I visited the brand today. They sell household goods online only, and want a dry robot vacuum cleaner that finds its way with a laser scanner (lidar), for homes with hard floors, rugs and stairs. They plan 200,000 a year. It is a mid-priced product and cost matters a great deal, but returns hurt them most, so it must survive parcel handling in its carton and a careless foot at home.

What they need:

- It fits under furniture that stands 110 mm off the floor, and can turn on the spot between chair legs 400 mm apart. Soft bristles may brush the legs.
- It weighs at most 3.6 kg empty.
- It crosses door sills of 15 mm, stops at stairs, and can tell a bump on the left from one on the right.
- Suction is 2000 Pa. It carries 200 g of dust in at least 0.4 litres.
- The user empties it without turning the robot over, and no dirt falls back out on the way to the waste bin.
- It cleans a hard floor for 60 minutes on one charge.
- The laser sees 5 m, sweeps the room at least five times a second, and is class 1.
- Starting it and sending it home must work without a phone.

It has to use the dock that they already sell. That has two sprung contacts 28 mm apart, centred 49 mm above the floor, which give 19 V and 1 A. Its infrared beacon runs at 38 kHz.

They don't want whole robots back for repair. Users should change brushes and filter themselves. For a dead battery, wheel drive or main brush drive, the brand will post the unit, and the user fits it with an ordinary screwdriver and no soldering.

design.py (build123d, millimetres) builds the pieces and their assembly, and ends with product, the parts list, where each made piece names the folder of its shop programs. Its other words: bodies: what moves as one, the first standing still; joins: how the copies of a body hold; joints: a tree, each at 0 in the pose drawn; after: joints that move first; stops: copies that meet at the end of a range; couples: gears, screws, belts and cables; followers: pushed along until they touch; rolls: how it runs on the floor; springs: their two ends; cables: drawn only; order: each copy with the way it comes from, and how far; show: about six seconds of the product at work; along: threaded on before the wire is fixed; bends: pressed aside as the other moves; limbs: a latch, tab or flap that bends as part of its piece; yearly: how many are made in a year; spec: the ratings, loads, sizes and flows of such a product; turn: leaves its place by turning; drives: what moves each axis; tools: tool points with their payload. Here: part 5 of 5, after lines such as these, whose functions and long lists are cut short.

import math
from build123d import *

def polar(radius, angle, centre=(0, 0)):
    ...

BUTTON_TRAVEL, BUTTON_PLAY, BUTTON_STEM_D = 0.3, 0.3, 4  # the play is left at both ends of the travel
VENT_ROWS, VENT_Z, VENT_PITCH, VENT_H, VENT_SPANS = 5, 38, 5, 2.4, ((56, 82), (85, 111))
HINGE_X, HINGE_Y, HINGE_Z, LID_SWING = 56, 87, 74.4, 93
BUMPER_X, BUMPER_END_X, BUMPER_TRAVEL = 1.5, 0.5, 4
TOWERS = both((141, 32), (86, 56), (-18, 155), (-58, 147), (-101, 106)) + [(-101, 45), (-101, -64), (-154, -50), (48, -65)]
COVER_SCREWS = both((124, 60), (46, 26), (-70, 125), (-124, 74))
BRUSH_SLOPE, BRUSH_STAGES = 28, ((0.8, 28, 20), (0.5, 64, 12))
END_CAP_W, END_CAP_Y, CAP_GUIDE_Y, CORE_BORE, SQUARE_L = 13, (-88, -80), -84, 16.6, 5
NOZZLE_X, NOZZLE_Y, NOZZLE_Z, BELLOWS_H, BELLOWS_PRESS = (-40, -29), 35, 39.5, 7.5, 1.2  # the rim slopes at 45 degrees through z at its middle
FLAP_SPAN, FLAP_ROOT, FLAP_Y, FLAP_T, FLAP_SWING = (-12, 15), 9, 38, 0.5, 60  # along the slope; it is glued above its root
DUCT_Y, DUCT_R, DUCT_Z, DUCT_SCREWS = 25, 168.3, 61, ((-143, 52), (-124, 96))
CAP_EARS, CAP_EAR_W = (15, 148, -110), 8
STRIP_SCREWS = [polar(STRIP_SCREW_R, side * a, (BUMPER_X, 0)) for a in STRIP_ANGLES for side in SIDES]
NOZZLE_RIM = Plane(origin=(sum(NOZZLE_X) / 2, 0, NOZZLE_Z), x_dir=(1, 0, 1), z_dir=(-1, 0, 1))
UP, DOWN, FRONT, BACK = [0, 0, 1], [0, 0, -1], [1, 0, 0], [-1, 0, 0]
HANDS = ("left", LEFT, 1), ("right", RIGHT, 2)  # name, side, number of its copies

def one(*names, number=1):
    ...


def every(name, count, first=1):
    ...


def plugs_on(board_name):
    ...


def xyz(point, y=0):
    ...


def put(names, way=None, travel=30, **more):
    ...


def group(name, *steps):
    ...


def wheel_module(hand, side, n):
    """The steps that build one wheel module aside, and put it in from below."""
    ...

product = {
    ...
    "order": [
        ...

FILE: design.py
        group(
            "lidar", put("Lidar base-1"), put("Fixed coil-1", UP), put(one("Lidar motor", "Lidar motor shaft"), DOWN), put(every("Lidar motor screw", 2), UP), put("Lidar pulley-1", UP),
            put("@turret", UP), put("@lidar board", DOWN), put(every("Lidar board screw", 3), DOWN),
            put("Lidar belt-1", in_place="wound")),  # stretched over both wheels
        group("button board", put("Button board-1"), *[put(one("Tactile switch", "Tactile plunger", number=n), UP) for n in (1, 2)], put(plugs_on("button"), UP)),
        group(
            "upper half", put("Upper shell-1"), put(every("Charging contact", 2), BACK), put("@lidar", DOWN, 90), put(every("Lidar screw", 4), DOWN),
            put("Catch magnet-1", UP), put("Turret cap-1", UP), put(every("Cap screw", len(CAP_EARS)), UP), put("@button board", DOWN, 60), put(every("Button board screw", 2), DOWN)),
        put("@upper half", UP, 70), put(every("Shell screw", len(TOWERS)), DOWN, 60),
        group("bumper", put("Bumper-1"), put("Front window-1", BACK), put("Side lens-1", [0, 1, 0])),
        put("@bumper", FRONT, 180), put("Bumper strip-1", DOWN), put(every("Strip screw", len(STRIP_SCREWS)), DOWN),
        *wheel_module(*HANDS[0]), *wheel_module(*HANDS[1]), put(every("Housing screw", 6), DOWN),
        group(
            "brush gearbox", put("Brush gear case-1"), put(one("Drive bearing outer", "Drive bearing inner"), [0, 1, 0]), put("Brush gear pin-1", [0, 1, 0]),
            put(one("Brush motor", "Brush motor shaft"), [0, -1, 0]), put(every("Brush motor screw", 2), [0, 1, 0]), put("Brush pinion-1", [0, 1, 0]),
            put("Drive gear-1", [0, 1, 0]), put("Brush gear-1", [0, 1, 0]), put("Brush gear cover-1", [0, 1, 0]), put(every("Brush cover screw", 3), [0, 1, 0])),
        group(
            "brush module", put("Brush frame-1"), put("@brush gearbox", [0, 1, 0], 60), put(every("Brush case screw", 2), [0, 1, 0]), put("Bellows-1", list(NOZZLE_RIM.z_dir)),
            put("Pivot block-1", [0, -1, 0], 10), put("Pivot block-2", [0, 1, 0], 10), put(every("Motor terminal", 2), [0, -1, 0], 10)),
        put("@brush module", DOWN, 60), put(every("Block screw", 2), DOWN), put("Brush coupler-1", DOWN),
        put(one("Side gearmotor", "Side gearmotor shaft"), DOWN, 50), put(every("Gearmotor screw", 3), DOWN),
        put("Battery coupler-1", path=[[-1, 0, 0], [0, 0, -35]]), put("Battery-1", DOWN, 55), put("Bottom cover-1", DOWN), put(every("Cover screw", len(COVER_SCREWS)), DOWN),
        group("end cap", put("End cap-1"), put(one("Cap bearing outer", "Cap bearing inner"), [0, 1, 0])),
        group(
            "roller", put("Roller core-1"), *[put(strip, xyz(polar(1, BRUSH_SLOPE + turn))) for strip, turn in zip(every("Bristle strip", 2) + every("Wiper strip", 2), (0, 180, 90, 270))],
            put("Roller plug-1", [0, -1, 0]), put("@end cap", [0, -1, 0])),
        put("@roller", path=[[0, 0.45 - SQUARE_L, 0], [0, 0, -45]]),
        group("guard", put("Brush guard-1"), put("Guard lip-1", DOWN)), put("@guard", DOWN),
        group("caster", put("Caster fork-1"), put("Caster stem-1", DOWN, 45), put("Caster roller-1", DOWN), put("Caster axle-1", [0, 1, 0], 35)), put("@caster", DOWN, 50),
        group("side brush", put(every("Bristle tuft", 2)), put("Side brush-1", in_place="poured")),  # injection moulded over the tufts
        put("@side brush", DOWN), put("Side brush screw-1", DOWN),
        group("filter", put(one("Filter frame", "Filter paper")), put("Bin seal-1", BACK)), group("bin door", put("Bin door-1"), put("Door seal-1", FRONT), put("Mesh-1", BACK), put("@filter", BACK)),
        group("bin", put("Dust bin-1"), put("Bin magnet-1", BACK, 90), put("Inlet flap-1", BACK, 60), put("@bin door", BACK)), put("@bin", UP, 70),
        group("lid", put("Lid-1"), put(every("Lid hinge", 2), DOWN), put(every("Hinge screw", 4), DOWN), put("Catch magnet-2", DOWN)),
        group("deck", put("Front plate-1"), put("@lid", BACK, 70)), put(one("Dock button", "Power button"), UP), put("@deck", UP, 40),
    ],
    "show": [
        {"move": {"power button": BUTTON_TRAVEL}, "seconds": 0.3},
        {"move": {"power button": 0, "lidar": 360, "fan": 720}, "seconds": 0.7},
        {"move": {"roll": 300, "lidar": 1440, "side brush": 900, "roller": 1800, "fan": 3600}, "seconds": 2.5, "steady": True},
        {"move": {"bumper.slide": BUMPER_TRAVEL, "lidar": 1560, "side brush": 1000, "roller": 2000, "fan": 3960}, "seconds": 0.3, "steady": True},
        {"move": {"roll": 200, "bumper.slide": 0, "lidar": 2160, "side brush": 1440, "roller": 2880, "fan": 5400}, "seconds": 1.2},
        {"move": {"lid": LID_SWING}, "seconds": 1},
        {"move": {"lid": 0}, "seconds": 0.8},
    ],
    "spec": {
        "size": [350, 350, 100], "grams": 3200, "volts": 14.4, "watts": 30,
        "flows": [{"of": "air", "bar": 0.02, "open": {"flap": FLAP_SWING}, "in": [sum(NOZZLE_X) / 2, 0, NOZZLE_Z - 3], "out": [*polar(DUCT_R, 150), VENT_Z + 2 * VENT_PITCH]}],
    },
}
